Subject: Foldable long-range camera drone

Hello,

We supply a large maker of surveying equipment, who sells a drone with its site software. They want a foldable quadcopter camera drone for mapping quarries, roads and power lines from one take-off point. We need 20,000 a year.

One charge must give 62 minutes in still air, and the aircraft should weigh 1,250 g ready to fly. It must fly at 20 m/s without an arm giving way, and send video over 20 km of open ground. Crews work in dry weather from 0 to 40 °C and land on rough ground, so allow for a 5 g landing.

Folded, with its propellers off, it goes into a compartment 420 mm long, 180 wide and 140 high.

The camera needs a 1-inch sensor of 20 megapixels. It must look straight down, 25° above the horizon and 60° to either side while the aircraft holds its heading, and the picture must stay level and steady. The aircraft also needs satellite positioning, sight of obstacles ahead and a view of the ground for landing.

The crew changes the battery by hand in the field. Their chargers serve packs of 15.4 V nominal. Propellers must come off without tools too, and it must be impossible to fit one to a motor that turns the other way. A USB-C plug (8.4 x 2.6 mm) and a microSD card (11 x 1 mm) must go in from outside.

Our customer reviews our contract every year, and repair times are always on the table. Our own bench must be able to change a complete arm with hand tools and a soldering iron.

Please send us your proposal with the reasons behind it, and say plainly where it falls short.

Regards,
Purchasing, airborne products

**Design reasoning**

**What an hour in the air asks for**

Four pouch cells in series give the 15.4 V that the chargers serve. At 8.8 Ah they hold 135.5 Wh. With an empty pack the aircraft would fall, so the flight controller turns it for home while the charge still covers the way back, and lands it wherever it is with 8% left. That is 10.8 Wh, over four minutes at 140 W; coming down from 120 m at 2 m/s takes one. Whether 8% is enough at 0 °C and with a worn pack is to be tested. The other 124.7 Wh allow 121 W for 62 minutes.

Hover power depends on mass and propeller diameter. At 1,250 g each rotor lifts 3.1 N. With 284 mm propellers the ideal power is 55 W for all four. If half the battery's power reaches the air and the electronics take 10 W, that makes about 119 W. Propellers of 240 mm would fold smaller, but need about 139 W, which is over the allowance. I take 284 mm, with two folding blades each.

The other load cases are a full thrust of 7.2 N per rotor, and 17 N on each leg in a 5 g landing.

**The battery is the back of the aircraft**

The pack weighs about 545 g, and the camera hangs far forward. The pack therefore goes behind the middle. A closed hull round it would need a second skin: about 22 cm³ of plastic at 1.3 mm, or 30 g. Instead the pack's own case forms the upper rear of the body and lifts out upward.

The cells stand on edge in a tray. Foam beside them leaves about 4 mm, or 9% of the stack, for swelling. Case, lid and tray are flame-retardant PC-ABS with 1.2 mm walls. The two latches are flame-retardant PBT, because acetal slides well but burns; their wear is to be tested. Each swings 4.2° when its 26 x 10 button is pressed. Ramped ribs in the hull guide the pack on all four sides before its blade connector engages.

**Four arms that pass each other**

The front arms pivot inside the shoulders. The rear ones can't do the same: beside the tray only 5.6 mm is left inside the hull wall, and a hinge barrel is 15.2 mm across. Under the deck the main board leaves 11 mm on each side. So each rear arm gets a die-cast knuckle outside the flank, with a tongue screwed under the deck. Its hinge leans 3°, which lowers the rear motor by 15 mm as the arm folds forward, under the open front arm. The rear arms fold first.

The arms are carbon tubes, 15 mm outside and 13 inside. At full thrust a front tube bends about 0.4 mm over 227 mm, at 70 GPa. Glass-filled nylon of the same section, at 6 GPa, would bend over 4 mm. A glass ply inside and sealed ends keep the carbon off the aluminium roots. A key in each tube end sets the rotor's cant.

**Holding an arm open at 20 m/s**

Three things try to fold a front arm: the sideways part of the canted thrust (0.19 N m), the motor's peak torque (0.15) and drag on tube, pod and leg (about 0.25). Together they make 0.6 N m.

Each hinge has a fixed cam with two grooves and a sliding cam pressed into them by a spring. The open stop comes 5° before the groove's bottom, so the spring holds the arm against it without play. With 105 N on 62° flanks, a friction angle of 6° and a radius of 4.65 mm, the arm holds 1.2 N m, or 0.92 if vibration takes the friction away. At the crest the spring gives 150 N, and a hand needs 1.7 N m.

In front, a shoulder screw ties the lower bush to the cam, which keeps the spring's force off the plastic. A stamped bridge joins the two front cams.

**Motors and propellers**

A bought 2310 motor kit of 500 rpm per volt gives 0.019 N m per ampere, so its 8 A peak yields 0.15 N m. Four at peak draw 32 A, under the pack's 40 A fuse. The rotor runs in two 684 bearings, directly under the propeller.

Each propeller pushes down and twists 70° into a mount, where a spring lifts its lugs into notches. The clockwise hub's lugs are 4.2 wide, and the other mount admits 3.6. The anticlockwise lugs reach 7.4, and the clockwise mount admits 6.8. Neither fits the wrong motor.

**A steady picture**

Three hollow-shaft motors turn the camera in pan, roll and tilt. At 0.3 A they give 5 mN m for good; I estimate the need at 4. The gimbal hangs on four hollow silicone balls of 0.47 N/mm each. With some 90 g below them it bounces at 23 Hz, well under the rotors' 67 to 100 Hz.

**Boards, air and wires**

The power board with four motor controllers lies under the deck, and the main board under that. Processor and radio pass 4.5 W through soft pads to a finned plate in the belly. A 25 mm fan draws air from behind the camera and blows it over the boards to the tail. Its free flow of 4 m³/h would warm by 7 to 8 °C with 10 W; the real flow will be less.

The satellite board sits under the top cover, away from the power board. The radio antennas sit in the front legs. Two cameras look forward from the nose, and one unit looks down.

The sockets for USB-C and the card are soldered under the main board's tail end. The USB mouth in the belly cover is 9.6 wide, narrower than many plug shells, so the socket reaches through it to the hull's outside and the shell stays out. The card's socket ends 2 mm inside its mouth, and a push with a fingernail lets the card out.

Each tube carries three motor wires and a light lead, and each front one an antenna lead too, with a slack loop at the hinge. The camera's wires run through the gimbal's hollow shafts as a loose bundle 2 mm thick.

**Tooling for 20,000**

Hull, covers, pods, legs and blades are injection moulded, mostly with 1.2 to 1.4 mm walls and about 1° of draft. The hull, pods and blades are glass-filled nylon for stiffness. Roots, knuckles and gimbal frames are die-cast A380, with bearing seats and screw holes machined afterwards. The cams are metal injection moulded and hardened. Motor bases and caps are turned, because they carry the bearing and shaft fits.

**Building it and repairing it**

Each arm is built complete with its motor. The front hinge bushes and the fan go in first, then the front arms, the bridge and their cams. The rear arms come ready in their knuckles and are screwed on from below. The boards follow, and the arm wires are soldered into the power board's open underside. Then come gimbal, nose, heat plate and covers.

To change an arm, the bench takes off the covers it needs, unsolders the wires and removes the hinge or knuckle. For a front arm the heat plate comes off too, to unplug the antenna lead. The battery is welded shut and changed whole.

**Against the brief**

- 20,000 a year: the processes suit it, but the output isn't shown. Cavities, cycle and assembly times have to be worked out, first for the blades, 80,000 of each hand.
- Mass 1,250 g: missed. The parts add up to about 1,410 g.
- 62 minutes: missed. At 1,410 g hover takes about 140 W, which brings the pack down to its last 8% in 53 minutes and would empty it in 58.
- Folded size, propellers off: met, at about 370 x 155 x 125 mm. With propellers on, the rear blades stand some 70 mm ahead of the camera.
- 20 m/s: the hinges hold twice the folding torque, and 1.5 times without friction; the speed itself is to be tested.
- 20 km video: to be tested. At 2.4 GHz the path loses 126 dB, which leaves -100 dBm of the radio's 26 dBm before antenna gain. The receiver's sensitivity and both antennas' gain have to be set against that first.
- Camera: sensor met. Pointing angles met in hover, with 90° down, 30° up and 75° to each side; but a clear view is missed: with the camera level and turned 60° aside, a front leg and a propeller stand in the picture. Steadiness to be tested. In forward flight the tilt's stop, 45° up, leaves 20° for the lowered nose; the pitch at 20 m/s has to be worked out.
- Positioning, forward and ground sensing: fitted, to be tested.
- 5 g landing: the front tube sees about 27 MPa on four feet, and twice that if two take it all, at 35 N each. Legs, glue and hull seats are to be worked out for that and tested.
- Rough ground: the fins under the belly clear 19 mm; the buyer has to say whether that is enough.
- 0 to 40 °C: to be tested.
- 15.4 V (4 x 3.85), and battery and propellers changed by hand: met. Whether the chargers' contacts and end voltage suit the pack's socket and 17.6 V is still to be asked.
- Wrong propeller excluded: met.
- USB-C and card: met. The USB socket opens 8.5 x 2.7 for a plug of 8.4 x 2.6, the card's 11.2 x 1.2 for a card of 11 x 1.
- Arm change at the bench: met, with hand tools and a soldering iron only. The repair time isn't known yet and has to be measured.

Three weak spots remain. The centre of mass lies about 8.6 mm ahead of the thrust centre; over 328 mm between rotor lines, the front rotors carry 53%. The rear arm tips rise an estimated 1.9 mm at full thrust, and only if the knuckle lies tight on the flank. The front wire loop has an estimated 60 mm, of which folding takes 56. The last two need measuring on the first aircraft.

Neither of the following is in the model that follows yet, and both points hold up its release:

1. Take 160 g out of the parts outside the battery. Magnesium for the A380 castings is a start, the rest has to be worked out; at 1,250 g and 119 W the pack lasts just under 63 minutes down to its last 8%. That minute rests on the assumed half and 10 W, so both must be measured.
2. Lay the front arms out anew, so that leg and propeller stay out of the picture 60° to either side. That also moves the thrust centre, so balance and folding have to be worked out again.

design.py (build123d, millimetres) builds the pieces and their assembly, and ends with product, the parts list, where each made piece names the folder of its shop programs. Its other words: bodies: what moves as one, the first standing still; joins: how the copies of a body hold; joints: a tree, each at 0 in the pose drawn; stops: copies that meet at the end of a range; followers: pushed along until they touch; springs: their two ends; cables: drawn only; order: each copy with the way it comes from, and how far; show: about six seconds of the product at work; limbs: a latch, tab or flap that bends as part of its piece; yearly: how many are made in a year; spec: the ratings, loads, sizes and flows of such a product; drives: what moves each axis; tools: tool points with their payload; balances: it walks, flies, swims or balances. Part 1 of 4:

FILE: design.py
import math
from functools import cache

from build123d import *


STAND = 5  # heights below count from a datum this far above the floor

# Mouldings
WALL, HULL_WALL, DRAFT, SEAM, REVEAL = 1.2, 1.3, 1, 0.2, 0.35
BOSS, PILOT, CLEAR = 4.6, 1.8, 2.5  # for 2.2 tapping screws

# Body; outlines are the left half (x, y), side views (y, z)
FLANK, RIM, KEEL, BELLY = 33, 64, 24, 16
CHIN_SEAM, WELL_FRONT, CORNER, TAIL, TAIL_HALF = -27, -14.6, 117, 133, 22
DECK, NOSE_DECK, SILL, STEP = 34, 80, 65.6, -54  # undersides of the two decks, floor of the arm pockets, wall between
NOSE = [(25.3, -121), (43.6, -111.5), (52, -107)]
NOSE_SEAM = [(26.3, -107), (45, -94.7), (52, -90)]
SHOULDER = [(45.5, -94.3), (47.4, -68), (48.3, -41), (48.2, -21), (37.6, WELL_FRONT)]
SHOULDER_TOP = [(-94.3, 88), (-47, 83)]
SHOULDER_UNDER = [(-94.3, 77), (-58, 70.8), (-49, RIM + SEAM)]
# y, crease x and z, fall of the bevel beside the crease, shoulder x and z, lower edge z
FRONT_ROWS = [(-122, 25.4, 95.3, 1.1, 43.3, 90.8, 78.6), (-95, 26.7, 98.7, 1.8, 45.3, 92, 77), (-68, 27.2, 100.3, 2.4, 47.2, 92.6, 76),
              (-41, 27.3, 101.2, 3, 48.1, 92, 76), (-13, 26.6, 100.3, 3.6, 48, 89.5, 76)]
# y, crease x and z, foot of the bevel x and z
BACK_ROWS = [(-36, 27.3, 100.7, 31.6, 97.1), (-8, 26.2, 99.7, 31, 95.2), (20, 24.5, 96.6, 29.8, 91.9), (48, 23, 93, 28.5, 88.2),
             (76, 21.8, 88.8, 27.3, 84.2), (104, 20.6, 83.9, 26.2, 79.4), (134, 19.5, 78.1, 24.8, 74)]
# y, cheek x at the top, its lower edge x and z, the bevel's foot x and z, the floor's edge x and z
CHIN_ROWS = [(-81.5, 39, 38.2, 37.5, 36.6, 31.5, 29.5, 24), (-55, 36.6, 35.6, 29.6, 34, 25, 26.5, 17.4), (CHIN_SEAM + 1, 34.2, 33.2, 27.5, 32, KEEL, 24, BELLY)]
BAY_LIP, BAY_BACK, BULKHEAD, INLET = (-76, 23.5), -59, (1, 68), (4.6, 42, 62, 7)  # y and z of the floor's edge; the back wall's y, thickness and top; its slots' width, ends and pitch
CROWN, BEVEL, BELLY_HALF = 1.2, 4, CHIN_ROWS[-1][6]
BROW, BROW_FLOOR = [(29, -34), (32, -20), (32, -10)], 94.3  # the battery lid reaches forward over the top cover
EYE, EYE_D, EYE_RIM, EYE_FLOOR, EYE_BARREL = (36, 85), 11.6, 7.5, -108, 10.5  # x and z of a forward camera
BAR_Y, BAR_T, BAR_SCREW, BAR_FOOT = -104.5, 1.8, (22, 93), (36, -98.6)  # sensor bar
COVER_SCREWS = [(39.5, -86), (41.5, -61)]
BRIDGE_SCREWS, BRIDGE_T = [(26.5, -20.5), (27.5, -46)], 2.5
CHIN_SCREW, BELLY_SCREWS, BELLY_SEAT = (18.5, -43), [(26.8, 8), (24.5, 113)], 21
KNUCKLE_SCREWS, TONGUE, TONGUE_TIP = [(24.5, 81.5), (24.5, 100)], (25, 28.6), 12
CROSS_RIBS, RIB_PITCH = 8, (KNUCKLE_SCREWS[1][1] - KNUCKLE_SCREWS[0][1]) / 5  # under the deck, from the knuckles' front screws back
FAN_Y, FAN_SIDE, FAN_T, FAN_PITCH, FAN_BORE = -37, 25, 10, 20, 22.6
BAFFLE_T, RIBBON_SLOT, WIRE_SLOT = 3, (27, 2.4, -53.4), (23.6, -22.5, 1.4)  # length, width, y; inner end, y, width
CLIP_X, CLIP_Y, CLIP_LOW = 26.6, 50, 28.4
SIDE_PORT = [(49.5, 32.5), (58, 34.5), (60, 42), (51.5, 40.5)]

# Boards and heat plate
POWER_BOARD, POWER_Z, POWER_T, POWER_SCREWS = (23.5, -14.5, 44), 28.4, 1.6, [(20.3, -11), (20.3, 40.5)]  # half width, front, rear
MAIN_BOARD, MAIN_Z, MAIN_T = (20, -23, 130.5), 22.5, 1
PLATE_SCREWS, TAIL_SCREW = [(16.5, -18.5), (16.5, 48.5)], (15.5, 107)
HEAT_PLATE, PLATE_Z, PLATE_T, FIN, FIN_PITCH = (20.6, -22.6, 53), 18.4, 1.4, 4.6, 4.4
PROCESSOR_Y, RADIO_Y, PROCESSOR, IMU_Y, DOWN_Y, PLUG_Y = 14, 42, (15, 1.5), 68, 70, -8.5  # the radio is as large as the processor
USB_X, CARD_X, IMU_PAD = 9, -7, (16, 3)
USB_SOCKET, CARD_SOCKET, CARD_Y = (8.94, 7.4, 3.2), (14, 15, 1.9), 129.8  # width, length, height; the card's socket ends just inside the tail's wall
GNSS_Y, GNSS_Z, GNSS_BOARD, GNSS_SCREW = -66, 88, (44, 22, 1), 18.5
LIGHT_BOARD, LIGHT_X = (11, 7.2, 0.8), 10.2
BLADE_PLACES, PLUG_SLOT, TAB_SLOT = [-10, -6, -2, 2, 6, 10], (1, 2.8), (3, 1.2)
PAD_X, PHASE_PADS, LIGHT_PADS = 21.6, [(-3, 1, 5), (33, 29, 25)], (-6.3, 36.3)  # where the front and rear arms' wires are soldered
LINK_Y, LINK, IMU_PLUG_Y, EYE_PLUG_Y, COAX_PLUG = 2, (10.6, 3.4, 2.5), 81, -8.5, (13.5, 40)  # the connector between the boards: length, width, height of its plug
GIMBAL_PLUG, GNSS_PLUG_X, TAB_Y, PACK_PADS = (5, -17), -8.6, -9.6, (12.2, -5.6)

# Battery
CELL, CELL_FRONT, CELL_PAD = (11.3, 119, 41), -3, (108, 26, 2)  # thickness, length, height; the foam on each side leaves the stack 9% to swell in
TRAY_HALF, TRAY_REAR, LID_REAR, GUIDE_PLAY, GUIDE_Z = 26.1, 119, 69, 0.12, (53, 61)  # the guide ribs' ramps lie between these heights
WELD_X, WELD_Y, DIRECTOR, FLANGE_TOP = 31.4, TAIL - 1.6, (0.6, 0.3), RIM + 1.6  # the weld's line on the flanks and the tail; its ridge's width and height
WELD_RUNS, WELD_TAIL = [(-11, 5), (49, 110)], 18
PACK_BOARD, PACK_T, BOARD_TAPE, BOARD_POST = (22.3, -12, 107), 0.8, 1.2, 9.5
TABS = [(k - 1.5) * CELL[0] + u for k in range(4) for u in (-2.6, 2.6)]
LATCH_Y, LATCH_Z, LATCH_BUTTON, LATCH_PROUD = 27, 72, (26, 10), 35.6
LATCH_PIVOT, TRUNNION, LATCH_SWING, LATCH_HALF, KEEPER_HALF = (28.2, 7), 2, 4.2, 15.2, 17  # x, and z over the button's middle
LATCH_PLATE, CATCH_Z, CATCH_X, HOOK, HOOK_PLAY, PAD_SQUEEZE = (28, 29.2), 58, 29.4, 1.2, 0.5, 1
BUTTON_Y, BUTTON_D, BUTTON_Z, BUTTON_SLOPE, BUTTON_ROOT, BUTTON_LOW, KEY_TRAVEL, KEY_GAP = 102, 13, 84.6, 10.5, 82, -2.6, 0.25, 0.2
VENT_FRAME, VENT_DEPTH, VENT_BEVEL, LOUVRE = [(97.5, 79.4), (120.5, 75.7), (116, 68.5), (94, 70.8)], 2.4, 1, (1, 1)  # the louvre's thickness, and its depth under the flank
GAUGE_SLOT, GAUGE_DEPTH, GAUGE_BEVEL = [(98.5, 83.2), (120.5, 79.4), (120, 78.1), (97.5, 81.8)], 1.4, 0.6
VENT_FACE, GAUGE_FACE = ((28.8, 108, 73.6), 5.5, 31), ((22.8, 109, 80.7), 15, 52)  # a point of the face that each lies in, and its lean to the rear and upward
VENT_COLLAR = (93.5, 122, 23.4)  # front, rear and innermost x of the wall behind the frame
SCOOP = [(71, 25, 87.5), (95, 22.2, 82.6)]  # y, and the corner of the notch in the bevel ahead of the slot

# Arms: pivot, lean of the hinge, heading when open, offset of the tube's axis, its height there and droop, tube's start, rotor's distance,
# the pod's roll and tilt on the tube, its neck, the fold, and the side of the cam
FRONT = dict(pivot=(38, -26, 74.2), lean=0, heading=-24.4, offset=-8, rise=0.3, droop=4.3, start=9, length=236, roll=-6.5, tilt=6, neck=19, fold=114.2, cam=1)
REAR = dict(pivot=(44, 84, 37), lean=3, heading=37.6, offset=5, rise=1.1, droop=7.8, start=14, length=178, roll=-5, tilt=1.6, neck=28, fold=-124, cam=-1)
TUBE, TUBE_BORE, SPIGOT, SPIGOT_L, SPIGOT_BORE, SHOULDER_FALL = 15, 13, 12.9, 18, 10, 0.5
TUBE_KEY = (2.6, 3.2)  # width and length of the notch under each end of a tube
BARREL, BARREL_H, CAM_BORE, ROOT_FLOOR, HINGE_PIN, BORE_END = 15.2, 16, 9, 2, (4, 20), 8.5
CAM_SEAT, SEAT_DEPTH, BUSH = 9.5, 7, (6, 4, 9, 1)  # the reamed bore that runs on the fixed cam; outside, length, flange and its thickness of the bush
KNUCKLE_BUSH, PIN_ROOM = 3, (4.2, 3.8)  # length of the plain bush in a rear hinge; diameter and depth of the hole behind it
CAM_D, CAM_REACH, CAM_TOP, CAM_PLATE, CAM_SCREW = CAM_SEAT - 0.04, 4.5, 7, 1.5, (7.8, 32)
# Detents 127 degrees apart, the stop 5 short of one. 105 N on the flanks hold an arm on its stop with 1.2 N m (greased), and 150 N at their crest
# take 1.7 N m to pass; thrust, motor torque and drag at 20 m/s fold it with 0.6
GROOVE, GROOVE_FLANK, GROOVE_LAND, DETENT, PRELOAD = 1.35, 62, 0.3, 127, 5
SLIDER_D, SLIDER_T, RIDGE, KEY = 9.3, 2.2, 1.5, (2, 5.8)
CAM_LIFT = SLIDER_D / 2 * math.sin(math.radians(PRELOAD)) * math.tan(math.radians(GROOVE_FLANK))
RIDGE_DEPTH = CAM_TOP - CAM_REACH - GROOVE + CAM_LIFT
HINGE_SPRING = (8.5, 1.5, BARREL_H - ROOT_FLOOR - RIDGE_DEPTH - RIDGE - SLIDER_T)  # outside, wire, fitted length
COLLAR = 11  # the smooth end of a rear pod's neck, behind a seam
WIRE_WAY = 4.8
KNUCKLE, KNUCKLE_BEVEL = [(-13, -10), (4.5, -8.3, 3), (8.2, -3, 3), (7, 15, 3), (-13, 25.5)], 1  # about its pivot
BRIDGE_Z = FRONT["pivot"][2] + BARREL_H / 2 + CAM_REACH - BRIDGE_T

# Pods and legs, from the motor's seat
POD, POD_H, POD_DECK, NECK_Z, LEG_SEAT, LEG_SCREW, LEAD_X, WINDOW_Z = 29.6, 11.5, 1.6, -4.3, -9.1, 11, -9.5, -3.3
LENS, LENS_TOP, LENS_FACE, BUMP_LOW, LEG_FLANGE = 8.4, -3, 17.2, -14.6, 2
FRONT_LEG = [(LEG_SEAT, 0.2, 21.2, 14.4), (-65.9, -4.4, 10.6, 10.2)]  # z, x, length and width at top and foot
REAR_LEG = [(LEG_SEAT, -6.2, 13.6, 13.6), (-29.4, -7.6, 10.2, 10.2)]
LIGHT_Z, LED_Z, LIGHT_PAD = LEG_SEAT + 0.1 + LIGHT_BOARD[1] / 2, -7, 1.7
STRIP, STRIP_END = (7.4, 5.4, 2), -60  # width at top and foot, corner radius

# Motors
MOTOR, BASE_RIM, BASE_T, BEARING_TUBE, TUBE_TOP, MOTOR_PCD = 28.4, (0.9, 2.1), 3.4, 11, 22.2, 16
STATOR, STACK, CAN, CAN_BORE, CAP_TOP, CAP_VENTS = 23, (8, 18), (3, 22), 26.8, 26.3, (16, 2.4, 11)
SHAFT, SHAFT_ENDS, BEARING_684, BEARING_683, LOW_BEARING, SHIM = 4, (-3, CAP_TOP + 6.3), (4, 5.6, 9, 4), (3, 4.3, 7, 3), -1, 0.3  # the lower bearing is flush with the base, so the clip goes on from the side

# Propellers, from the motor's cap
MOUNT, MOUNT_H, MOUNT_SCREW, TWIST, NOTCH, PUSH = 20.6, 3.5, (7.6, 35), 70, 0.5, 0.7
HUB_POST, LUG_Z, HUB_Z, BLADE_PIVOT, HUB_END = 9.2, (0.8, 2.3), (4.4, 6.4, 11.5, 13.5), 11, 6
LUGS = {-1: (4.2, 6.6), 1: (3.2, 7.4)}  # width and reach by hand: too wide or too long for the other hand's mount
HUB_PILOT = (SHAFT + 0.02, 7)  # the reamed bore that centres and steadies the hub on the motor's shaft, and its end
BLADE_NECK, NECK_T, HEEL, BLADE_PIN, PIN_HEAD, BLADE_FOLD = 11, 3.6, 4.5, 3.5, (4.6, 0.6), 93  # the heel's flanks stop the folded blade
PIN_TAIL, WAVE_WASHER = (2.5, 1.8, 3.8), (3.7, 7, 0.4)  # outside, bore and rolled rim; bore, outside and fitted height
SPRING_TOP, SPRING_SEAT = 3, (5.34, 0.6)  # the spring's closed end coil is pressed into a seat in the motor's cap, and stays there when the propeller is off
MOUNT_SPRING = (5.4, 0.5, SPRING_TOP + SPRING_SEAT[1])
# distance from the pivot, leading edge y and z, trailing edge y and z, thickness at the edges and in the middle, camber
BLADE_ROWS = [(3, 5.2, 0, -5.2, 0, 3, 3.3, 0), (11, 5.2, 0, -5.2, 0, 2.8, 3.2, 0), (14.5, 6, 0.3, -5.7, -0.4, 2.2, 2.9, 0.1), (17, 9, 1.8, -8, -1.9, 1.4, 2.6, 0.6),
              (20, 12, 3, -13.2, -5, 1, 2.4, 1.1), (23.5, 13, 3.3, -18.8, -7.9, 0.9, 2.2, 1.3), (28, 13, 3.2, -20.4, -8.5, 0.9, 2, 1.4), (36, 12.6, 2.8, -19.8, -8, 0.9, 1.9, 1.4),
              (66, 10.8, 1.3, -16.4, -5.8, 0.9, 1.6, 1.1), (102, 7.8, 0, -11.4, -3.9, 0.9, 1.2, 0.7), (123, 5.8, -0.7, -8.4, -3, 0.9, 1.1, 0.4),
              (128, 4.6, -0.9, -7.2, -2.7, 0.9, 1.1, 0.3), (131, 1.6, -1.4, -4.4, -2.3, 0.9, 1, 0.1)]
BLADE_STEPS = 54
ROTOR_ANGLES = [90, 88, 103, 71]  # as they stand on the arms: front left, front right, rear left, rear right

# Gimbal, from the middle of the camera
CAMERA_AT, PAN_Y = (0, -118.5, 47), -104
CAMERA, CAMERA_FACE, CAMERA_Y, CAMERA_WALL = (36, 38, 7, 4), (32.4, 34, 6.2, 6), (-22.5, -17.5, 18), 1.3  # width, height, corner facet and its rounding, at the seam and at the face
CAMERA_ROWS = [(CAMERA_Y[1], *CAMERA), (-12, 35.8, 37.7, 7, 4), (-5, 35.5, 37.2, 7, 4), (2, 35.1, 36.3, 7, 4), (9, 34.3, 34, 7, 4), (14.5, 32.2, 29.4, 6.6, 4.5), (CAMERA_Y[2], 29, 24, 6, 5)]
BEZEL_LAND, BEZEL_RIM, WINDOW_T, WINDOW_SUNK, HOOD_D, LENS_D, LENS_SUNK, GLASS = 1, 1.1, 0.6, 0.3, 28, 24, 2.8, (20, 2.2)  # the front glass's diameter and dome
GIMBAL_MOTOR, GIMBAL_T, ROTOR_PCD, CASE_PCD, RIBBON_HOLE = 20, 7, 11, 14, 3.4
TILT_X, ROLL_Y, PAN_Z = 16, 31, 33  # the three rotors' faces
CUP, CUP_H, CUP_FLOOR, CAP_T, PAN_T = 22, 7.8, 1.3, 1.2, 2.3
LINERS_OUT = [wall + 0.4 for wall in (PAN_T, CUP_FLOOR, PAN_T)]  # the harness's bushes, from the rotors' faces; the roll's leaves it room behind the camera
DAMPERS, DAMPER_HOLE, GIMBAL_PLATE_T = [(19, -114), (19, -98)], 4, 0.8  # round the gimbal's mass
DAMPER_BALL, DAMPER_WALL, PAN_WAY = 8.6, 0.5, 14.2
PAN_STOP, ROLL_STOP, TILT_STOPS = 100, 40, (-45, 135)  # the controller points within 75 of pan and -30 to 90 of tilt, which counts downward
STOP_LUG, STOP_PIN = (10.5, 12.8, 1.1), (2, 6, 6.8)  # inner and outer radius and half width; diameter, length and radius of its circle
GIMBAL_PLATE_Z = CAMERA_AT[2] + PAN_Z + GIMBAL_T
MODULE_SCREW, MODULE_SEAT = (9.5, 10.5), 10

CUT, KEEP = Mode.SUBTRACT, Mode.INTERSECT


def point(u, v, h, axis):
    """u and v lie on the two other axes, h along the one named."""
    return Vector({"z": (u, v, h), "y": (u, h, v), "x": (h, u, v)}[axis])


def polar(r, angle):
    return r * math.cos(math.radians(angle)), r * math.sin(math.radians(angle))


def both(half):
    """A symmetric outline from its left half."""
    return [*half, *[(-p[0], *p[1:]) for p in reversed(half) if p[0]]]


def mirrored(spots):
    return [(side * x, y) for x, y in spots for side in (1, -1)]


def pair(*solids):
    return [*solids, *[s.mirror(Plane.YZ) for s in solids]]


def inset(corners, d):
    """The outline moved in by d; a corner is (u, v) or (u, v, radius)."""
    p = [Vector(c[0], c[1]) for c in corners]
    turn = math.copysign(1, sum(a.cross(b).Z for a, b in zip(p, p[1:] + p[:1])))
    moved = []
    for k, c in enumerate(corners):
        a, b = (p[k] - p[k - 1]).normalized(), (p[(k + 1) % len(p)] - p[k]).normalized()
        q = p[k] + Vector(-a.Y - b.Y, a.X + b.X) * (turn * d / (1 + a.dot(b)))
        moved.append((q.X, q.Y, *[max(r - d * math.copysign(1, turn * a.cross(b).Z), 0.2) for r in c[2:]]))
    return moved


def outline(corners, h, axis="z"):
    """h is a level on the axis, or gives that of a leaning plane at each corner."""
    p, runs = [point(c[0], c[1], h(*c[:2]) if callable(h) else h, axis) for c in corners], []
    for k, c in enumerate(corners):
        if len(c) < 3:
            runs.append([p[k]])
            continue
        a, b = (p[k - 1] - p[k]).normalized(), (p[(k + 1) % len(p)] - p[k]).normalized()
        half = math.acos(a.dot(b)) / 2
        runs.append([p[k] + a * (c[2] / math.tan(half)), p[k] + (a + b).normalized() * (c[2] / math.sin(half) - c[2]), p[k] + b * (c[2] / math.tan(half))])
    edges = []
    for run, following in zip(runs, runs[1:] + runs[:1]):
        if len(run) > 1:
            edges.append(Edge.make_three_point_arc(*run))
        edges.append(Edge.make_line(run[-1], following[0]))
    return Wire(edges)


def rectangle(u0, u1, v0, v1, r=0):
    return [(u, v, r) if r else (u, v) for u, v in ((u0, v0), (u1, v0), (u1, v1), (u0, v1))]


def centred(width, height, r=0, u=0, v=0):
    return rectangle(u - width / 2, u + width / 2, v - height / 2, v + height / 2, r)


def lofted(sections, axis="z", ruled=True):
    return Solid.make_loft([outline(corners, h, axis) for h, corners in sections], ruled)


def slab(corners, h0, h1, draft=DRAFT, axis="z"):
    """The outline at h0, extruded to h1 and narrowing by the draft."""
    if not draft:
        return Solid.extrude(Face(outline(corners, h0, axis)), point(0, 0, h1 - h0, axis))
    return lofted([(h0, corners), (h1, inset(corners, abs(h1 - h0) * math.tan(math.radians(draft))))], axis)


def block(u0, u1, v0, v1, h0, h1, draft=DRAFT, axis="z", r=0):
    return slab(rectangle(u0, u1, v0, v1, r), h0, h1, draft, axis)


def post(u, v, d, h0, h1, draft=0, axis="z"):
    """A round boss or hole of diameter d at h0, narrowing by the draft to h1."""
    plane, length = Plane(point(u, v, h0, axis), z_dir=point(0, 0, h1 - h0, axis)), abs(h1 - h0)
    return Solid.make_cone(d / 2, d / 2 - length * math.tan(math.radians(draft)), length, plane) if draft else Solid.make_cylinder(d / 2, length, plane)


def turned(profile, axis="z", u=0, v=0):
    """A profile of (radius, height) revolved about an axis through (u, v)."""
    face = Face(Wire.make_polygon([point(u + r, v, h, axis) for r, h in profile]))
    return Solid.revolve(face, 360, Axis(point(u, v, 0, axis), point(0, 0, 1, axis)))


def blind_hole(d, z0, z1):
    """Drilled upward, with the drill's point."""
    return turned([(0, z0), (d / 2, z0), (d / 2, z1), (0, z1 + d / 2 / math.tan(math.radians(59)))])


def above(side_view, top=130):
    """All that lies above a line in the side view, which runs on level at both ends."""
    return slab([(-200, side_view[0][1]), *side_view, (200, side_view[-1][1]), (200, top), (-200, top)], -120, 120, 0, "x")


# Body
TUB = both([(FLANK, CHIN_SEAM), (FLANK, CORNER, 4), (TAIL_HALF, TAIL, 4)])
TUB_LONG = both([(FLANK, CHIN_SEAM - 33), (FLANK, CORNER, 4), (TAIL_HALF, TAIL, 4)])
TUB_LEAN = (RIM - KEEL) * math.tan(math.radians(DRAFT))
DECK_TOP = DECK + HULL_WALL


@cache
def front_skin(wall=0.0):
    """The faceted front of the body, or the room in it."""
    return lofted([(y, inset(both([(xs + 0.3, low, 2), (xs, zs, 2.6), (xc + BEVEL, zt - fall), (xc, zt), (0, zt + CROWN, 400)]), wall))
                   for y, xc, zt, fall, xs, zs, low in FRONT_ROWS], "y", ruled=False)


@cache
def back_skin(wall=0.0):
    """The battery's back and flanks, or the room in them."""
    return lofted([(y, inset(both([(FLANK + 0.1, RIM - 4), (FLANK - 0.05, RIM + 2.6), (xb, zb), (xc, zt), (0, zt + CROWN, 300)]), wall))
                   for y, xc, zt, xb, zb in BACK_ROWS], "y", ruled=False)


def hull_rooms(wall):
    """The hull's rooms that open upward: nose, arm pockets, fan bay and battery well."""
    sides = inset(both([(44, -116), *SHOULDER[1:]]), wall)
    shoulder = slab(sides, SHOULDER_TOP[0][1] + 2, RIM - 2)
    less = HULL_WALL - wall
    nose = shoulder & block(-60, 60, -130, STEP + HULL_WALL, NOSE_DECK + wall, 100, 0)
    pockets = shoulder & block(-60, 60, STEP + wall, WELL_FRONT - wall, SILL - less, 100, -0.5) & above([(y, z + 1.25 * wall) for y, z in [*SHOULDER_UNDER[:2], (-46, 62)]])
    bay = block(-22.5, 22.5, STEP + 2, WELL_FRONT - HULL_WALL - 0.8 + less, DECK + wall, SILL + 4, -DRAFT)
    well = slab(inset(both([(FLANK, WELL_FRONT - HULL_WALL + 0.01), *TUB[1:3]]), wall), RIM + 0.5, DECK + wall, 0.6)
    return [nose, pockets, bay, well]


def well_front(front, rear):
    """The wall ahead of the battery: its face draws upward, its ends downward."""
    return lofted([(z, rectangle(-FLANK - wider, FLANK + wider, front, rear - lean)) for z, wider, lean in ((RIM, 0.05, 0), (SHOULDER_TOP[1][1], 0.3, 0.2))])


def arm_openings():
    """The notch in each shoulder; its jambs stop the open and the folded arm."""
    (x, y, _), heading = FRONT["pivot"], FRONT["heading"]
    jamb = [(Location((x, y), heading) * Pos(s, FRONT["offset"] - TUBE / 2)).position for s in (2, 26)]
    return pair(slab([(jamb[0].X, jamb[0].Y), (jamb[1].X, jamb[1].Y), (56, -10), (x + 0.35, -10), (x + 0.35, -20), (x - 6, -20)], SILL, 100, -0.5))


def catch_slots():
    """Under each battery catch, down through the deck."""
    return pair(block(TRAY_HALF, CATCH_X + HOOK + 0.5, LATCH_Y - 7, LATCH_Y + 7, KEEL - 1, CATCH_Z, 0.5))


def knuckle_ways():
    """Notches for each knuckle's tongue, and for the rear arm's wires."""
    y = REAR["pivot"][1]
    return pair(block(FLANK - 3, FLANK + 2, KNUCKLE_SCREWS[0][1] - 3.3, KNUCKLE_SCREWS[1][1] + 3.3, KEEL - 1, TONGUE[1] + SEAM),
                block(FLANK - 4, FLANK + 2, y - 3, y + 11.5, KEEL - 1, REAR["pivot"][2] + 5), block(TRAY_HALF + 1, FLANK - 2.2, y - 9, y + 11, DECK - 2, DECK_TOP + 0.5, 0))


def guide_rib(wall):
    """Along +x from the tray's face at x = 0 to a wall; a ramp leads the pack in."""
    (low, high), lean = GUIDE_Z, math.tan(math.radians(0.5))
    rows = [(z, GUIDE_PLAY - (FLANGE_TOP - z) * lean, 0.45 + (high - z) * lean) for z in (DECK + 0.1, low)] + [(high, min(wall - 0.4, 5), 0.45)]
    return lofted([(z, rectangle(face, wall, -half, half)) for z, face, half in rows])


def guide_ribs():
    """They locate the pack on all four sides before its socket meets the plug."""
    flanks = [Pos(TRAY_HALF, y) * guide_rib(FLANK - 1 - TRAY_HALF) for y in (2, 64, 73, 97, 102, 107)]
    return pair(*flanks, Location((14, TRAY_REAR), 90) * guide_rib(TAIL - 1 - TRAY_REAR), Location((19, PACK_FRONT + 0.1), -90) * guide_rib(1.2))


def side_port():
    return [slab(SIDE_PORT, FLANK + 2, FLANK - 0.8, 0, "x"), slab([(54, 36), (56.3, 36.4), (57.4, 40.4), (55.1, 40)], FLANK + 2, FLANK - 2.2, 0, "x")]


def make_hull():
    x, y, z = FRONT["pivot"]
    with BuildPart() as hull:
        add(slab(TUB, RIM, KEEL))
        add(slab(both(SHOULDER), SHOULDER_TOP[0][1] + 1, RIM - 2) & (above(SHOULDER_UNDER) - above(SHOULDER_TOP)))
        add(block(-FLANK, FLANK, CHIN_SEAM, WELL_FRONT - 0.35, RIM, RIM + 1, 0))
        add(well_front(WELL_FRONT - 1, WELL_FRONT))
        add(block(-22, 22, STEP + 2.5, CHIN_SEAM + 1, DECK, DECK_TOP, 0, r=1))  # shelf for the fan
        add(slab(inset(both([(44, -116), *SHOULDER[1:]]), HULL_WALL + 0.6), RIM - 1, NOSE_DECK) & block(-60, 60, -130, STEP, RIM - 2, 100, 0.5), mode=CUT)
        add(hull_rooms(HULL_WALL), mode=CUT)
        add(slab(both([(24, -118.4), (27.8, -114.4), (27.8, -102), (42.5, -102), (43.6, -93)]), NOSE_DECK, NOSE_DECK + HULL_WALL, 0))  # tongue in the nose
        add(slab(inset(TUB_LONG, TUB_LEAN + HULL_WALL), KEEL - 0.1, DECK, 0.6), mode=CUT)  # room for the boards
        add(pair(block(22, FLANK - 2.3, CHIN_SEAM - 3, WELL_FRONT - HULL_WALL - 0.3, DECK - 1, RIM + SEAM, 0.5)), mode=CUT)  # way for the front arms' wires
        add(arm_openings(), mode=CUT)
        jamb = Location((x, y), FRONT["heading"]) * block(4, 17.4, FRONT["offset"] - TUBE / 2 - 1.8, FRONT["offset"] - TUBE / 2 + 0.05, SILL - 0.1, z + 6, 0.6)
        add(pair(jamb))
        seat = [(FLANK - 1, y - 0.6), (x - 3.4, y - 0.6), (x - 3, y - 6), (x + 6, y - 6, 4), (x + 6, y + 6, 4), (FLANK - 1, y + 6)]
        add(pair(slab(seat, SILL - 0.5, SILL - 3.4)))  # seats of the hinge bushes, tied to the flanks
        add(pair(post(x, y, BUSH[0] - 0.04, SILL + 1, SILL - 4), post(x, y, BUSH[2] + 0.2, SILL + 1, SILL - 0.4)), mode=CUT)
        # Battery catches, and guide ribs that also stiffen the flanks behind the knuckles
        add(pair(block(CATCH_X, FLANK - 1, LATCH_Y - 9, LATCH_Y + 9, CATCH_Z + 3, CATCH_Z - 1, -0.5), block(CATCH_X - 0.05, FLANK - 1.2, LATCH_Y - 9, LATCH_Y + 9, CATCH_Z, DECK + 0.1, -0.5)))
        add(catch_slots(), mode=CUT)
        add(guide_ribs())
        pocket, floor = IMU_PAD[0] + 0.6, DECK_TOP + PAD_SQUEEZE - IMU_PAD[1]  # for the pad that lifts the pack against its hooks
        add(slab(centred(pocket + 2 * HULL_WALL, pocket + 2 * HULL_WALL, 3.3, 0, LATCH_Y), DECK + 0.1, floor - HULL_WALL))
        add(slab(centred(pocket, pocket, 2, 0, LATCH_Y), DECK_TOP + 0.1, floor), mode=CUT)
        add(pair(*[block(u - 0.6, u + 0.6, CLIP_Y - 2, CLIP_Y + 2, CLIP_LOW, DECK + 0.1, -0.5) for u in (CLIP_X - 1.25, CLIP_X + 1.25)]))  # clips for the rear arms' wires
        add(knuckle_ways(), mode=CUT)
        add(side_port(), mode=CUT)
        # Ribs that carry the rear arms' moment across and back to the tail, and bosses under the deck
        inner, first = KNUCKLE_SCREWS[0]
        for k in range(CROSS_RIBS):
            at, half = first + k * RIB_PITCH, inner if k < CROSS_RIBS / 2 else FLANK - 1.2  # the front ones leave the wires their way
            add(block(-half, half, at - 0.6, at + 0.6, TONGUE[1], DECK + 0.1, -0.6))
        add(pair(*[block(u - 0.6, u + 0.6, first, end, TONGUE[1], DECK + 0.1, -0.6) for u, end in ((inner, BELLY_SCREWS[1][1]), (TAIL_SCREW[0], TAIL - 1.2))]))
        fan = [(side * FAN_PITCH / 2, FAN_Y + side * FAN_PITCH / 2) for side in (1, -1)]
        for spots, low in ((mirrored(POWER_SCREWS), POWER_Z + POWER_T), (mirrored([*PLATE_SCREWS, TAIL_SCREW]), MAIN_Z + MAIN_T), (mirrored(KNUCKLE_SCREWS), TONGUE[1]),
                           (mirrored(BELLY_SCREWS), BELLY_SEAT + WALL), (mirrored([CHIN_SCREW]), KEEL + WALL), (fan, DECK - 5.5)):
            add([post(u, v, BOSS, low, DECK + 0.1, -0.6) for u, v in spots])
            add([post(u, v, PILOT + 0.1, low, DECK_TOP, 0.5) for u, v in spots], mode=CUT)
        # Posts for the hinge bridge, ribbed to the walls, and for the satellite board
        add([s for (u, v), wall in zip(BRIDGE_SCREWS, (WELL_FRONT - 0.8, STEP + 0.5)) for s in pair(block(u - 0.5, u + 0.5, *sorted((v, wall)), NOSE_DECK, SILL - 0.1, -0.6))])
        for spots, low, high in ((mirrored(BRIDGE_SCREWS), SILL, BRIDGE_Z), (mirrored([(GNSS_SCREW, GNSS_Y)]), NOSE_DECK + HULL_WALL, GNSS_Z)):
            add([post(u, v, BOSS, high, low - 0.1, -0.6) for u, v in spots])
            add([post(u, v, PILOT, high, max(high - 8, low + 0.5), 0.5) for u, v in spots], mode=CUT)
        add([post(u, v, 3, RIM - 1, BRIDGE_Z - 10, 1) for u, v in mirrored(BRIDGE_SCREWS)], mode=CUT)
        # Openings in the decks
        add([post(0, FAN_Y, FAN_BORE, DECK - 6, DECK_TOP + 1), block(-15.5, 15.5, PLUG_Y - 3.6, PLUG_Y + 3.6, DECK - 1, DECK_TOP + 1, 0, r=1)], mode=CUT)
        add(block(-PAN_WAY, PAN_WAY, -140, PAN_Y + PAN_WAY, NOSE_DECK - 1, NOSE_DECK + 3, 0, r=PAN_WAY - 0.5), mode=CUT)
        add([post(u, v, CLEAR, NOSE_DECK - 1, NOSE_DECK + 2) for u, v in mirrored([*COVER_SCREWS, BAR_FOOT])], mode=CUT)
        add([post(u, v, DAMPER_HOLE, NOSE_DECK - 1, NOSE_DECK + 2) for u, v in mirrored(DAMPERS)], mode=CUT)
    return hull.part


def cover_plan(wall, past):
    """The top cover seen from above: its rear walls moved in by wall, its open front edge out by past."""
    return slab(both([*[(u, v + SEAM - past) for u, v in NOSE_SEAM], (52, -23.3 - 1.2 * wall), (37.6 - 0.3 * wall, WELL_FRONT - wall)]), 82, 106)


def brow_recess(wall):
    return slab(inset(both(BROW), -SEAM - wall), BROW_FLOOR - wall, 106, -2)


def cover_room(wall, past=2):
    return (front_skin(wall) & cover_plan(wall, past)) - brow_recess(wall)


def make_top_cover():
    with BuildPart() as cover:
        add(front_skin() & cover_plan(0, 0))
        add(above([(v, h + SEAM) for v, h in SHOULDER_TOP]), mode=KEEP)
        add([brow_recess(0), cover_room(WALL)], mode=CUT)
        low = NOSE_DECK + HULL_WALL
        add([post(u, v, BOSS, low, 104, -0.6) & front_skin(WALL / 2) for u, v in mirrored(COVER_SCREWS)])
        add([post(u, v, PILOT, low, low + 11, 0.5) for u, v in mirrored(COVER_SCREWS)], mode=CUT)
    return cover.part


def nose_plan(wall, past):
    return slab(both([*[(u - 0.25 * wall, v + wall * (1 if u < 26 else 1.02)) for u, v in NOSE], *[(u, v + past) for u, v in reversed(NOSE_SEAM)]]), 70, 105, 0)


def eye_funnel(less=0.0):
    return turned([(0, -124), (EYE_D / 2 + 0.7 - less, -124), (EYE_D / 2 - 0.1 - less, -111), (EYE_D / 2 - 1.2 - less, EYE_FLOOR), (0, EYE_FLOOR)], "y")


def make_lens_hood():
    """Lines the left eye, just under the corner's facet; turned over, the right."""
    with BuildPart() as hood:
        add(eye_funnel(0.05) & Pos(-EYE[0], 0, -EYE[1]) * nose_plan(0.6, 0))
        add(turned([(0, -121), (5.2, -121), (4.9, -116), (3.6, -112.8), (3.6, EYE_FLOOR), (0, EYE_FLOOR)], "y"), mode=CUT)
    return hood.part


def nose_room(wall, past=2):
    x, z = EYE
    return (front_skin(wall) & nose_plan(wall, past)).cut(*pair(slab([(x - 7.9, 60), (60, 60), (60, 110), (x - 3.3, 110), (x - 3.3, z + 7.9), (x - 7.9, z + 3.3)], -130, EYE_FLOOR + wall, DRAFT, "y")))


def nose_notches():
    """Ways for the pan motor, the dampers and the sensor bar's feet."""
    spots = [(0, DAMPERS[0][0] + 4.4, DAMPERS[0][1] - 4), *[(u, 2.8, v - 2.8) for u, v in mirrored([BAR_FOOT])]]
    return [block(u - half, u + half, 74, NOSE_DECK + 1.5, -90, end, DRAFT, "y") for u, half, end in spots]


def make_nose_bezel():
    with BuildPart() as nose:
        add(front_skin() & nose_plan(0, 0))
        add(nose_room(WALL), mode=CUT)
        add([Pos(u, 0, v) * eye_funnel() for u, v in mirrored([EYE])], mode=CUT)
        blend = turned([(0, -124), (EYE_RIM - 0.2, -124), (EYE_RIM, -112.5), (EYE_RIM + 5, -103), (0, -103)], "y", *EYE)
        add(pair(block(EYE[0], 60, -123, -104, 70, EYE[1], 0) - blend), mode=CUT)  # the lower corners follow the eyes round
        add([post(u, v, 7.3, -112, EYE_FLOOR + 3, axis="y") for u, v in mirrored([EYE])], mode=CUT)
        add(nose_notches(), mode=CUT)
        for u, v in mirrored([BAR_SCREW]):  # bosses for the sensor bar
            add(slab([(u - 2.3, v - 2.3, 2), (u + 2.3, v - 2.3, 2), (u + 2.3, 102), (u - 2.3, 102)], NOSE_SEAM[0][1], -120.3, -0.6, "y") & front_skin(WALL / 2))
            add(post(u, v, 4.3, BAR_Y, NOSE_SEAM[0][1] - 0.1, -0.6, "y"))
            add(post(u, v, PILOT, BAR_Y, BAR_Y - 9, 0.5, "y"), mode=CUT)
    return nose.part


@cache
def chin_skin(wall=0.0):
    rows = [(y, inset(both([(half, floor), (xf, zf), (xe, ze), (top, NOSE_DECK + 4)]), wall)) for y, top, xe, ze, xf, zf, half, floor in CHIN_ROWS]
    return lofted(rows, "y", ruled=False)


def chin_top():
    return above([(STEP - 0.9, NOSE_DECK), (STEP - 0.3, RIM)])


def chin_side_view():
    """The bay's mouth and the seam to the hull, with their draft. The floor's edge stands back, clear of the swinging camera."""
    front, foot, lean = CHIN_ROWS[0][0] + 0.1, CHIN_ROWS[0][5], math.tan(math.radians(DRAFT))
    mouth = [(front, NOSE_DECK + 1), (front + 0.5, foot, 6), BAY_LIP, (BAY_LIP[0] + 0.3, 10)]
    return slab([*mouth, *[(CHIN_SEAM - SEAM + (RIM - z) * lean, z) for z in (10, NOSE_DECK + 1)]], -60, 60, 0, "x")


def chin_wells(wall):
    return [post(u, v, 5 + 2 * wall, KEEL + wall, BELLY - 2, -DRAFT) for u, v in mirrored([CHIN_SCREW])]


def chin_room(wall):
    return chin_skin(wall).cut(*chin_wells(wall))


def chin_slots():
    width, low, high, pitch = INLET
    return [slab(rectangle(u - width / 2, u + width / 2, low, high, width / 2 - 0.1), BAY_BACK - 5, BAY_BACK + 4, DRAFT, "y") for u in (-pitch, 0, pitch)]


def make_chin():
    """Two thin cheeks, a floor and a flat back wall make the gimbal's bay."""
    with BuildPart() as chin:
        add(chin_skin() & chin_side_view())
        add(chin_top(), mode=CUT)
        seam = lofted([(y, [(x + 1, z + 0.3), (x - REVEAL, z + 0.3), (x - REVEAL - 0.05, z - 2), (x + 1, z - 2)]) for y, _, x, z, *_ in CHIN_ROWS], "y", ruled=False)
        add(pair(seam), mode=CUT)  # the line under each cheek
        add(chin_room(WALL), mode=CUT)
        add(block(-45, 45, BAY_BACK, BAY_BACK + BULKHEAD[0], BULKHEAD[1], 10, -0.55) & chin_skin(WALL / 2))
        add(chin_wells(0), mode=CUT)
        add([post(u, v, CLEAR, KEEL - 1, KEEL + 2) for u, v in mirrored([CHIN_SCREW])], mode=CUT)
        add(chin_slots(), mode=CUT)  # air inlet
    return chin.part


BELLY_FRONT = CHIN_SEAM + 0.9


def belly_skin(wall=0.0, front=BELLY_FRONT):
    top, slope = KEEL - SEAM, FLANK - TUB_LEAN - BELLY_HALF
    upper = both([(FLANK - TUB_LEAN - 1.4 * wall, front), (FLANK - TUB_LEAN - 1.4 * wall, CORNER - 0.3 - 0.5 * wall), (TAIL_HALF - 0.4 - 0.7 * wall, TAIL - TUB_LEAN - 1.05 * wall)])
    lower = both([(upper[0][0] - slope + wall, front), (upper[0][0] - slope + wall, CORNER + 4 - wall), (TAIL_HALF - 4 - 0.5 * wall, TAIL - 2.5 - wall)])
    return lofted([(BELLY + wall, lower), (top, upper)])


def belly_wells(wall):
    return [post(u, v, 4.8 + 2 * wall, BELLY_SEAT + wall, BELLY - 2, -DRAFT) for u, v in mirrored(BELLY_SCREWS)]


def belly_room(wall):
    return belly_skin(wall, CHIN_SEAM - 3).cut(*belly_wells(wall))


def tail_ports():
    """Mouths for the USB-C socket, which reaches through to the outside, and the microSD card (11 x 1)."""
    return [block(USB_X - 4.8, USB_X + 4.8, TAIL - 5, TAIL + 3, MAIN_Z - 3.6, KEEL + 1, -DRAFT), block(CARD_X - 6.2, CARD_X + 6.2, TAIL - 5, TAIL + 3, MAIN_Z - 2.2, KEEL + 1, -DRAFT)]


def make_belly_cover():
    half, front, rear = HEAT_PLATE
    with BuildPart() as belly:
        add(belly_skin())
        add([belly_room(WALL), *belly_wells(0), *tail_ports()], mode=CUT)
        add([post(u, v, CLEAR, BELLY_SEAT - 1, BELLY_SEAT + 2) for u, v in mirrored(BELLY_SCREWS)], mode=CUT)
        with BuildSketch(Plane.XY.offset(BELLY - 1)):
            with Locations((0, (front + rear) / 2)):
                RectangleRounded(2 * half + 0.4, rear - front + 0.4, 3.2)
            with Locations((0, DOWN_Y)):
                SlotOverall(27, 11)
            with Locations((0, 108)), GridLocations(4.4, 0, 7, 1):
                SlotOverall(24, 2.4, rotation=90)  # air outlet
        extrude(amount=WALL + 1.5, mode=CUT)
    return belly.part


def make_heat_plate():
    half, front, rear = HEAT_PLATE
    with BuildPart() as plate:
        with BuildSketch(Plane.XY.offset(PLATE_Z)):
            with Locations((0, (front + rear) / 2)):
                RectangleRounded(2 * half, rear - front, 3)
        extrude(amount=PLATE_T)
        for k in range(-4, 5):
            short = 8 * (abs(k) > 2)
            add(block(k * FIN_PITCH - 0.8, k * FIN_PITCH + 0.8, front + 1.5 + short, rear - 1.5 - short, PLATE_Z, PLATE_Z - FIN, 3))
        add([post(u, v, 5.6, PLATE_Z + PLATE_T, MAIN_Z, 3) for u, v in mirrored(PLATE_SCREWS)])
        add([post(u, v, 2.9, PLATE_Z, MAIN_Z, 2) for u, v in mirrored(PLATE_SCREWS)], mode=CUT)
    return plate.part


def sensor_bar_casting():
    """Arched in the middle over the gimbal's harness."""
    low, face = NOSE_DECK + HULL_WALL, BAR_Y + 2
    with BuildPart() as bar:
        add(slab(both([(2.5, 93.2), (5, 91.5), (15, 91.5), (19, 90), (26, 90), (30, 86), (30, low), (41.5, low), (41.5, 88.6), (25.5, 95.7), (0, 95.7)]), face, face + BAR_T, DRAFT, "y"))
        add([post(u, v, 5, face, BAR_Y, 2, "y") for u, v in mirrored([BAR_SCREW])])
        add([post(u, v, CLEAR, BAR_Y, BAR_Y + 5, -1.5, "y") for u, v in mirrored([BAR_SCREW])], mode=CUT)
        add(pair(block(BAR_FOOT[0] - 2.8, BAR_FOOT[0] + 2.8, low + 0.02, low + 3.7, face + 1, BAR_FOOT[1] + 2.4, 0.6, "y")))
    return bar.part


def make_sensor_bar():
    with BuildPart() as bar:
        add(sensor_bar_casting())
        add([post(u, v, 2, NOSE_DECK, NOSE_DECK + 6) for u, v in mirrored([BAR_FOOT])], mode=CUT)
    return bar.part


BAFFLE = both([(FAN_SIDE / 2 + 0.2, FAN_Y - FAN_SIDE / 2 - 0.2), (FAN_SIDE / 2 + 0.2, -17.2), (30.3, -17.2),
               *[(x, WIRE_SLOT[1] + way * WIRE_SLOT[2] / 2) for x, way in ((30.3, 1), (WIRE_SLOT[0], 1), (WIRE_SLOT[0], -1), (30.3, -1))], (30.3, -27.4), (31.8, -27.4), (34.2, BAY_BACK + BULKHEAD[0] + 0.4)])


def make_air_baffle():
    """Lies round the fan, so that its air can't come back to its inlet, and holds the front arms' wires."""
    with BuildPart() as baffle:
        add(slab(BAFFLE, 0, BAFFLE_T, 0))
        with BuildSketch(), Locations((0, RIBBON_SLOT[2])):
            SlotOverall(*RIBBON_SLOT[:2])
        extrude(amount=BAFFLE_T, mode=CUT)
    return baffle.part


def cam_screws(heading):
    """The two screws of a cam plate that points that way, from its pivot."""
    return [polar(CAM_SCREW[0], heading + turn * CAM_SCREW[1]) for turn in (1, -1)]


def cam_heading(arm):
    return arm["heading"] + math.copysign(DETENT / 2 - PRELOAD, arm["fold"]) + 180

BRIDGE = both([(20, -29, 3), (22, -50.5, 3), (32, -50.5, 3), (46, -32, 5), (46, -22.4, 3), (38, -17, 3)])
BRIDGE_TAPS = [(FRONT["pivot"][0] + u, FRONT["pivot"][1] + v) for u, v in cam_screws(cam_heading(FRONT))]


def make_hinge_bridge():  # ties the upper ends of the two front pins together
    with BuildPart() as bridge:
        add(slab(BRIDGE, 0, BRIDGE_T, 0))
        with BuildSketch():
            with Locations(*mirrored([FRONT["pivot"][:2]])):
                Circle(CAM_SEAT / 2)
            with Locations(*mirrored(BRIDGE_SCREWS)):
                Circle(CLEAR / 2)
            with Locations(*mirrored(BRIDGE_TAPS)):
                Circle(1)
        extrude(amount=BRIDGE_T, mode=CUT)
    return bridge.part


# Battery
CELL_Z = DECK_TOP + WALL + 0.4
PACK_Z = CELL_Z + CELL[2] + BOARD_TAPE
PACK_FRONT = WELL_FRONT + 0.4
PACK_PLAN = both([(FLANK + 3, PACK_FRONT), (FLANK + 3, CORNER - 4.4), (TAIL_HALF, TAIL, 4)])
CASE_PAD = 29.8
LID_SEAM = [(-40, BROW_FLOOR + SEAM), (-8, BROW_FLOOR + SEAM), *[(y, zb - 0.7) for y, _, _, _, zb in BACK_ROWS[2:4]], (LID_REAR, 84.6)]


def lid_zone():
    """What belongs to the lid: from just under the bevel up."""
    return slab([*LID_SEAM, (LID_REAR + 0.5, 110), (-40, 110)], -50, 50, 0, "x")


def scoops(wall):
    return pair(lofted([(y + (2 * k - 1) * wall, [(x - wall, z - wall), (40, z - wall - 1), (40, 100), (x - wall - 2, 100)]) for k, (y, x, z) in enumerate(SCOOP)], "y"))


def latch_pad(wall=WALL):
    """The flat inside the left flank that the latch and its keeper lie on."""
    return block(CASE_PAD + WALL - wall, 40, LATCH_Y - 20, LATCH_Y + 20, LATCH_Z + 15, RIM - 3, 0.5)


def on_face(face, depth):
    """x over the side view of a plane that lies so deep under a leaning face."""
    (x, y0, z0), rearward, upward = face
    return lambda y, z: x - depth - (y - y0) * math.tan(math.radians(rearward)) - (z - z0) * math.tan(math.radians(upward))


def vent_collar():
    """Carries the sunk frame; it runs on up into the roof, so that the core draws."""
    (front, rear, inner), (_, _, (y1, z1), (y0, z0)) = VENT_COLLAR, VENT_FRAME
    side_view = [(front, z0 - 0.4), (rear, z1 - 0.4 + (z1 - z0) * (rear - y1) / (y1 - y0)), (rear + 0.4, 90), (front - 0.4, 90)]
    return lofted([(on_face(VENT_FACE, VENT_DEPTH + 0.5), side_view), (45, side_view)], "x") & block(inner, 50, 80, 140, 60, 95, -0.6)


def case_room(wall):
    room = back_skin(wall) & slab(inset(PACK_PLAN, wall), RIM - 2, 105, 0.6)
    return room.cut(*pair(latch_pad(wall)), *scoops(wall))


def bevelled_opening(mouth, face, depth, bevel, end):
    """Narrows by the bevel from its mouth in a face to that depth, and runs straight on to x = end."""
    wide, narrow = inset(mouth, -bevel / 2), inset(mouth, bevel)
    return lofted([(45, wide), (on_face(face, -depth / 2), wide), (on_face(face, depth), narrow), (end, narrow)], "x")


def case_windows():
    """The left flank's openings: latch, two vents either side of a louvre in their bevelled frame, and the slot over them."""
    (thick, sunk), (y0, z0), (y1, z1) = LOUVRE, *[[(a + b) / 2 for a, b in zip(VENT_FRAME[k], VENT_FRAME[3 - k])] for k in (0, 1)]
    bar = [(y0 + (y1 - y0) * t, z0 + (z1 - z0) * t + way * thick / 2) for t, way in ((-0.1, 1), (1.1, 1), (1.1, -1), (-0.1, -1))]
    vents = bevelled_opening([(*corner, 1.3) for corner in VENT_FRAME], VENT_FACE, VENT_DEPTH, VENT_BEVEL, VENT_COLLAR[2] - 1)
    return [slab(centred(LATCH_BUTTON[0] + 0.6, LATCH_BUTTON[1] + 0.6, 1.7, LATCH_Y, LATCH_Z), CASE_PAD - 1, 45, 0, "x"),
            vents - lofted([(20, inset(bar, -0.1)), (on_face(VENT_FACE, sunk), bar)], "x"), bevelled_opening(inset(GAUGE_SLOT, -GAUGE_BEVEL), GAUGE_FACE, GAUGE_DEPTH, GAUGE_BEVEL, 18)]


def make_battery_case():
    with BuildPart() as case:
        add(back_skin() & slab(PACK_PLAN, RIM + SEAM, 105, 0.6))
        add(case_room(WALL), mode=CUT)
        # Shoulders for the tray's weld, ribs for the keepers and the trunnions, and posts that hold the board down beside its switch
        low = FLANGE_TOP + DIRECTOR[1]
        inside = [*pair(*[block(WELD_X - 0.5, FLANK, *run, low, 86, -0.5) for run in WELD_RUNS]), block(-WELD_TAIL, WELD_TAIL, WELD_Y - 0.5, WELD_Y + 0.7, low, 86, -0.5),
                  *pair(*[block(CASE_PAD - 1, FLANK, y - 0.5, y + 0.5, low, 100, -0.5) for y in (LATCH_Y - KEEPER_HALF - 0.8, LATCH_Y + KEEPER_HALF + 0.8)]),
                  *pair(*[block(LATCH_PIVOT[0] + TRUNNION / 2 + 0.1, FLANK, y - 0.6, y + 0.6, LATCH_Z + LATCH_PIVOT[1] - 1, 100, -0.5) for y in (LATCH_Y - KEEPER_HALF + 0.75, LATCH_Y + KEEPER_HALF - 0.75)]),
                  *pair(post(BOARD_POST, BUTTON_Y, 2.2, PACK_Z + PACK_T, 88, -DRAFT))]
        add([s & back_skin(WALL / 2) for s in inside])
        add(pair(vent_collar() & back_skin(0.8 * WALL) & slab(inset(PACK_PLAN, WALL / 2), RIM, 105, 0.6)))
        add([lid_zone(), *scoops(0)], mode=CUT)
        add(pair(*case_windows()), mode=CUT)
        add(turned([(0, 80), (BUTTON_D / 2 + 0.25, 80), (BUTTON_D / 2 + 0.25, 88), (0, 88)], v=BUTTON_Y), mode=CUT)
        add(Location((0, BUTTON_Y, BUTTON_Z), (-BUTTON_SLOPE, 0, 0)) * post(0, 0, BUTTON_D + 0.3, 0, 2, -55), mode=CUT)
        add([post(0, BUTTON_ROOT, 4, BUTTON_Z + BUTTON_LOW + WALL, 88.2, -DRAFT), post(0, BUTTON_ROOT, 1.6, BUTTON_Z, BUTTON_Z + BUTTON_LOW - 0.6)])  # the button's stud
    return case.part


def lid_plan(wall):
    return slab(inset(both([*BROW[:2], (BROW[1][0] + 2, BROW[1][1] + 9), (FLANK + 2, LID_REAR + 9)]), wall), 80, 105, 0.6)


def make_battery_lid():
    with BuildPart() as lid:
        add(back_skin() & lid_plan(0))
        add(back_skin(WALL) & lid_plan(WALL), mode=CUT)
        add(block(-FLANK, FLANK, PACK_FRONT + 0.3, PACK_FRONT + 1.6, BROW_FLOOR, 104, -0.6) & back_skin(WALL / 2))  # closes the case behind the brow
        add(lid_zone(), mode=KEEP)
        for y, _, _, xb, zb in BACK_ROWS[1:4]:  # locating tabs
            add([s & back_skin(WALL / 2) for s in pair(block(xb - 2.4, xb - 1.3, y - 3, y + 3, zb - 2.5, zb + 5, -0.6))])
    return lid.part


def tray_cup(wall):
    return slab(inset(rectangle(-TRAY_HALF, TRAY_HALF, PACK_FRONT + 0.1, TRAY_REAR, 2.2), wall), FLANGE_TOP + wall, DECK_TOP + wall, 0.5)


def tray_step():
    """Where the case's front wall stands on the tray."""
    return block(-FLANK, FLANK, PACK_FRONT - 1, PACK_FRONT + WALL + 0.5, RIM + SEAM, RIM + 3, 0)


def make_battery_tray():
    with BuildPart() as tray:
        add(tray_cup(0))
        add(case_room(WALL) & block(-50, 50, -50, 150, RIM + 0.4, FLANGE_TOP, 0))
        add([tray_cup(WALL), tray_step()], mode=CUT)
        half, top = DIRECTOR[0] / 2, FLANGE_TOP + DIRECTOR[1]  # energy directors for the ultrasonic weld; drawn unmelted
        add([*pair(*[block(WELD_X - half, WELD_X + half, *run, FLANGE_TOP, top, 30) for run in WELD_RUNS]), block(-WELD_TAIL, WELD_TAIL, WELD_Y - half, WELD_Y + half, FLANGE_TOP, top, 30)])
        add(pair(block(TRAY_HALF + 0.1, FLANK, LATCH_Y - 6.3, LATCH_Y + 6.3, RIM - 1, RIM + 3, 0)), mode=CUT)
        add(block(-13.2, 13.2, PLUG_Y - 2.3, PLUG_Y + 2.3, DECK, DECK_TOP + 2, 0), mode=CUT)
    return tray.part


def make_latch():
    """Along x, about the middle of its button. It hangs on trunnions above the button, so a press anywhere on that swings the hook free."""
    (x0, x1), (length, height), hook = LATCH_PLATE, LATCH_BUTTON, CATCH_Z - LATCH_Z - HOOK_PLAY
    with BuildPart() as latch:
        add(slab(both([(6, hook - 3.5), (6, -6), (LATCH_HALF, -6), (LATCH_HALF, LATCH_PIVOT[1])]), x0, x1, 0, "x"))
        add(post(*LATCH_PIVOT, TRUNNION, -KEEPER_HALF, KEEPER_HALF, axis="y"))
        add([block(u - 0.7, u + 0.7, -6, -3, x1, CASE_PAD + 0.16, 0, "x") for u in (0.7 - LATCH_HALF, LATCH_HALF - 0.7)])  # outer stops
        add(lofted([(x1, centred(length, height, 1.5)), (LATCH_PROUD - 0.8, centred(length - 0.2, height - 0.2, 1.4)), (LATCH_PROUD, centred(length - 1.8, height - 1.8, 0.8))], "x"))
        add(slab(centred(length - 2.6, height - 2.6, 0.5), x0, LATCH_PROUD - 1.3, DRAFT, "x"), mode=CUT)
        add(post(0, 0, 3, LATCH_PROUD - 1.2, LATCH_PROUD - 4, 2, "x"))  # holds the spring
        add(slab([(x1, hook), (CATCH_X + HOOK, hook), (CATCH_X + HOOK, hook - 0.6), (x1, hook - 3.5)], -6, 6, 0, "y"))
    return latch.part


def make_latch_keeper():
    """Shuts the latch and its spring into the case, before that goes over the cells."""
    (x, z), low = LATCH_PIVOT, -6
    stop = LATCH_PLATE[0] - (z - low) * math.sin(math.radians(LATCH_SWING))
    with BuildPart() as keeper:
        add(block(-KEEPER_HALF, KEEPER_HALF, low, z + 2.3, TRAY_HALF - WALL, TRAY_HALF, 0, "x"))
        for v in (KEEPER_HALF - 0.75, 0.75 - KEEPER_HALF):
            add([block(v - 0.75, v + 0.75, low, z - 3.5, TRAY_HALF, CASE_PAD + 0.5, 0.6, "x"), block(v - 0.7, v + 0.7, z - 4, z + 2.25, TRAY_HALF, x + 0.5, 0.6, "x")])
            add(block(v - 1, v + 1, z - TRUNNION / 2 - 0.08, z + TRUNNION / 2 + 0.08, x + 1, x - TRUNNION / 2 - 0.08, 0.6, "x"), mode=CUT)
        add([block(v - 0.6, v + 0.6, low, low + 1.5, TRAY_HALF, stop, 0, "x") for v in (10, -10)])
        add(post(0, 0, 3, TRAY_HALF, TRAY_HALF + 2.4, 2, "x"))
        add(Pos(0, -LATCH_Y, -LATCH_Z) * latch_pad(), mode=CUT)
    return keeper.part


def make_cell_pad():
    with BuildPart() as pad:
        with BuildSketch():
            RectangleRounded(CELL_PAD[1], CELL_PAD[0], 2)
        extrude(amount=CELL_PAD[2])
    return pad.part


LATCH_SPRING = (4.2, 0.5, LATCH_PROUD - 1.3 - TRAY_HALF)  # outside, wire, fitted length


def make_power_button():
    low = BUTTON_LOW
    with BuildPart() as button:
        add(post(0, 0, BUTTON_D, low, 3, DRAFT))
        add(Rot(-BUTTON_SLOPE, 0, 0) * block(-9, 9, -9, 9, 0, 6, 0), mode=CUT)
        add(block(-2, 2, BUTTON_ROOT - BUTTON_Y - 2.5, -BUTTON_D / 2 + 1, low, low + WALL, 0))  # springy arm
        add(post(0, BUTTON_ROOT - BUTTON_Y, 1.7, low, 0), mode=CUT)
        add(post(0, 0, 2.4, low, PACK_Z + PACK_T + 1.5 + KEY_GAP - BUTTON_Z, DRAFT))  # works the switch
    return button.part


# Arms
def hinge_frame(arm, side):
    """At the pivot: z along the pin, x along the open arm."""
    x, y, z = arm["pivot"]
    return Location((side * x, y, z), (arm["lean"], 0, 0)) * Rot(0, 0, arm["heading"] if side > 0 else 180 - arm["heading"])


def tube_frame(arm, side):
    """In the hinge's frame: x along the tube's axis."""
    return Pos(0, side * arm["offset"], arm["rise"]) * Rot(0, arm["droop"], 0)


def neck_frame(arm):
    """In the pod's frame: x along the tube's axis, 0 under the rotor."""
    return Pos(0, 0, NECK_Z) * Rot(0, arm["tilt"], 0)


def pod_frame(arm, side):
    return hinge_frame(arm, side) * tube_frame(arm, side) * Pos(arm["length"], 0, 0) * tube_roll(arm, side) * neck_frame(arm).inverse()


def tube_roll(arm, side):
    """The tube and its pod are turned about the tube's axis, to cant the rotor."""
    return Rot(side * arm["roll"], 0, 0)


def tube_key(start, way):
    """Under the spigot's shoulder: it fills the tube's notch and sets the rotor's cant."""
    (width, length), ends = TUBE_KEY, sorted((start - way * (SHOULDER_FALL + 1), start + way * (TUBE_KEY[1] - 0.1)))
    return block(*ends, -width / 2 - 0.05, width / 2 + 0.05, -TUBE_BORE / 2 + 0.6, -TUBE / 2 - 0.1, 8) & post(0, 0, TUBE - 0.1, start - 2 * length, start + 2 * length, axis="x")


def spigot(start, way):
    """Goes into a 15 x 13 tube, with a tapering gap for the adhesive and a lead-in; the shoulder falls back, so that it draws from the die."""
    end, back = start + way * SPIGOT_L, start - way * SHOULDER_FALL
    return turned([(0, back), (TUBE / 2, back), (SPIGOT / 2, start), (SPIGOT / 2 - 0.16, end - way * 0.4), (SPIGOT / 2 - 0.3, end), (0, end)], "x")


def wire_way(arm, side):
    """Where the wires pass the pin, in the hinge's frame: y, z and diameter."""
    return side * math.copysign(CAM_BORE / 2 + 1.2 + WIRE_WAY / 2, arm["offset"]), 0, WIRE_WAY
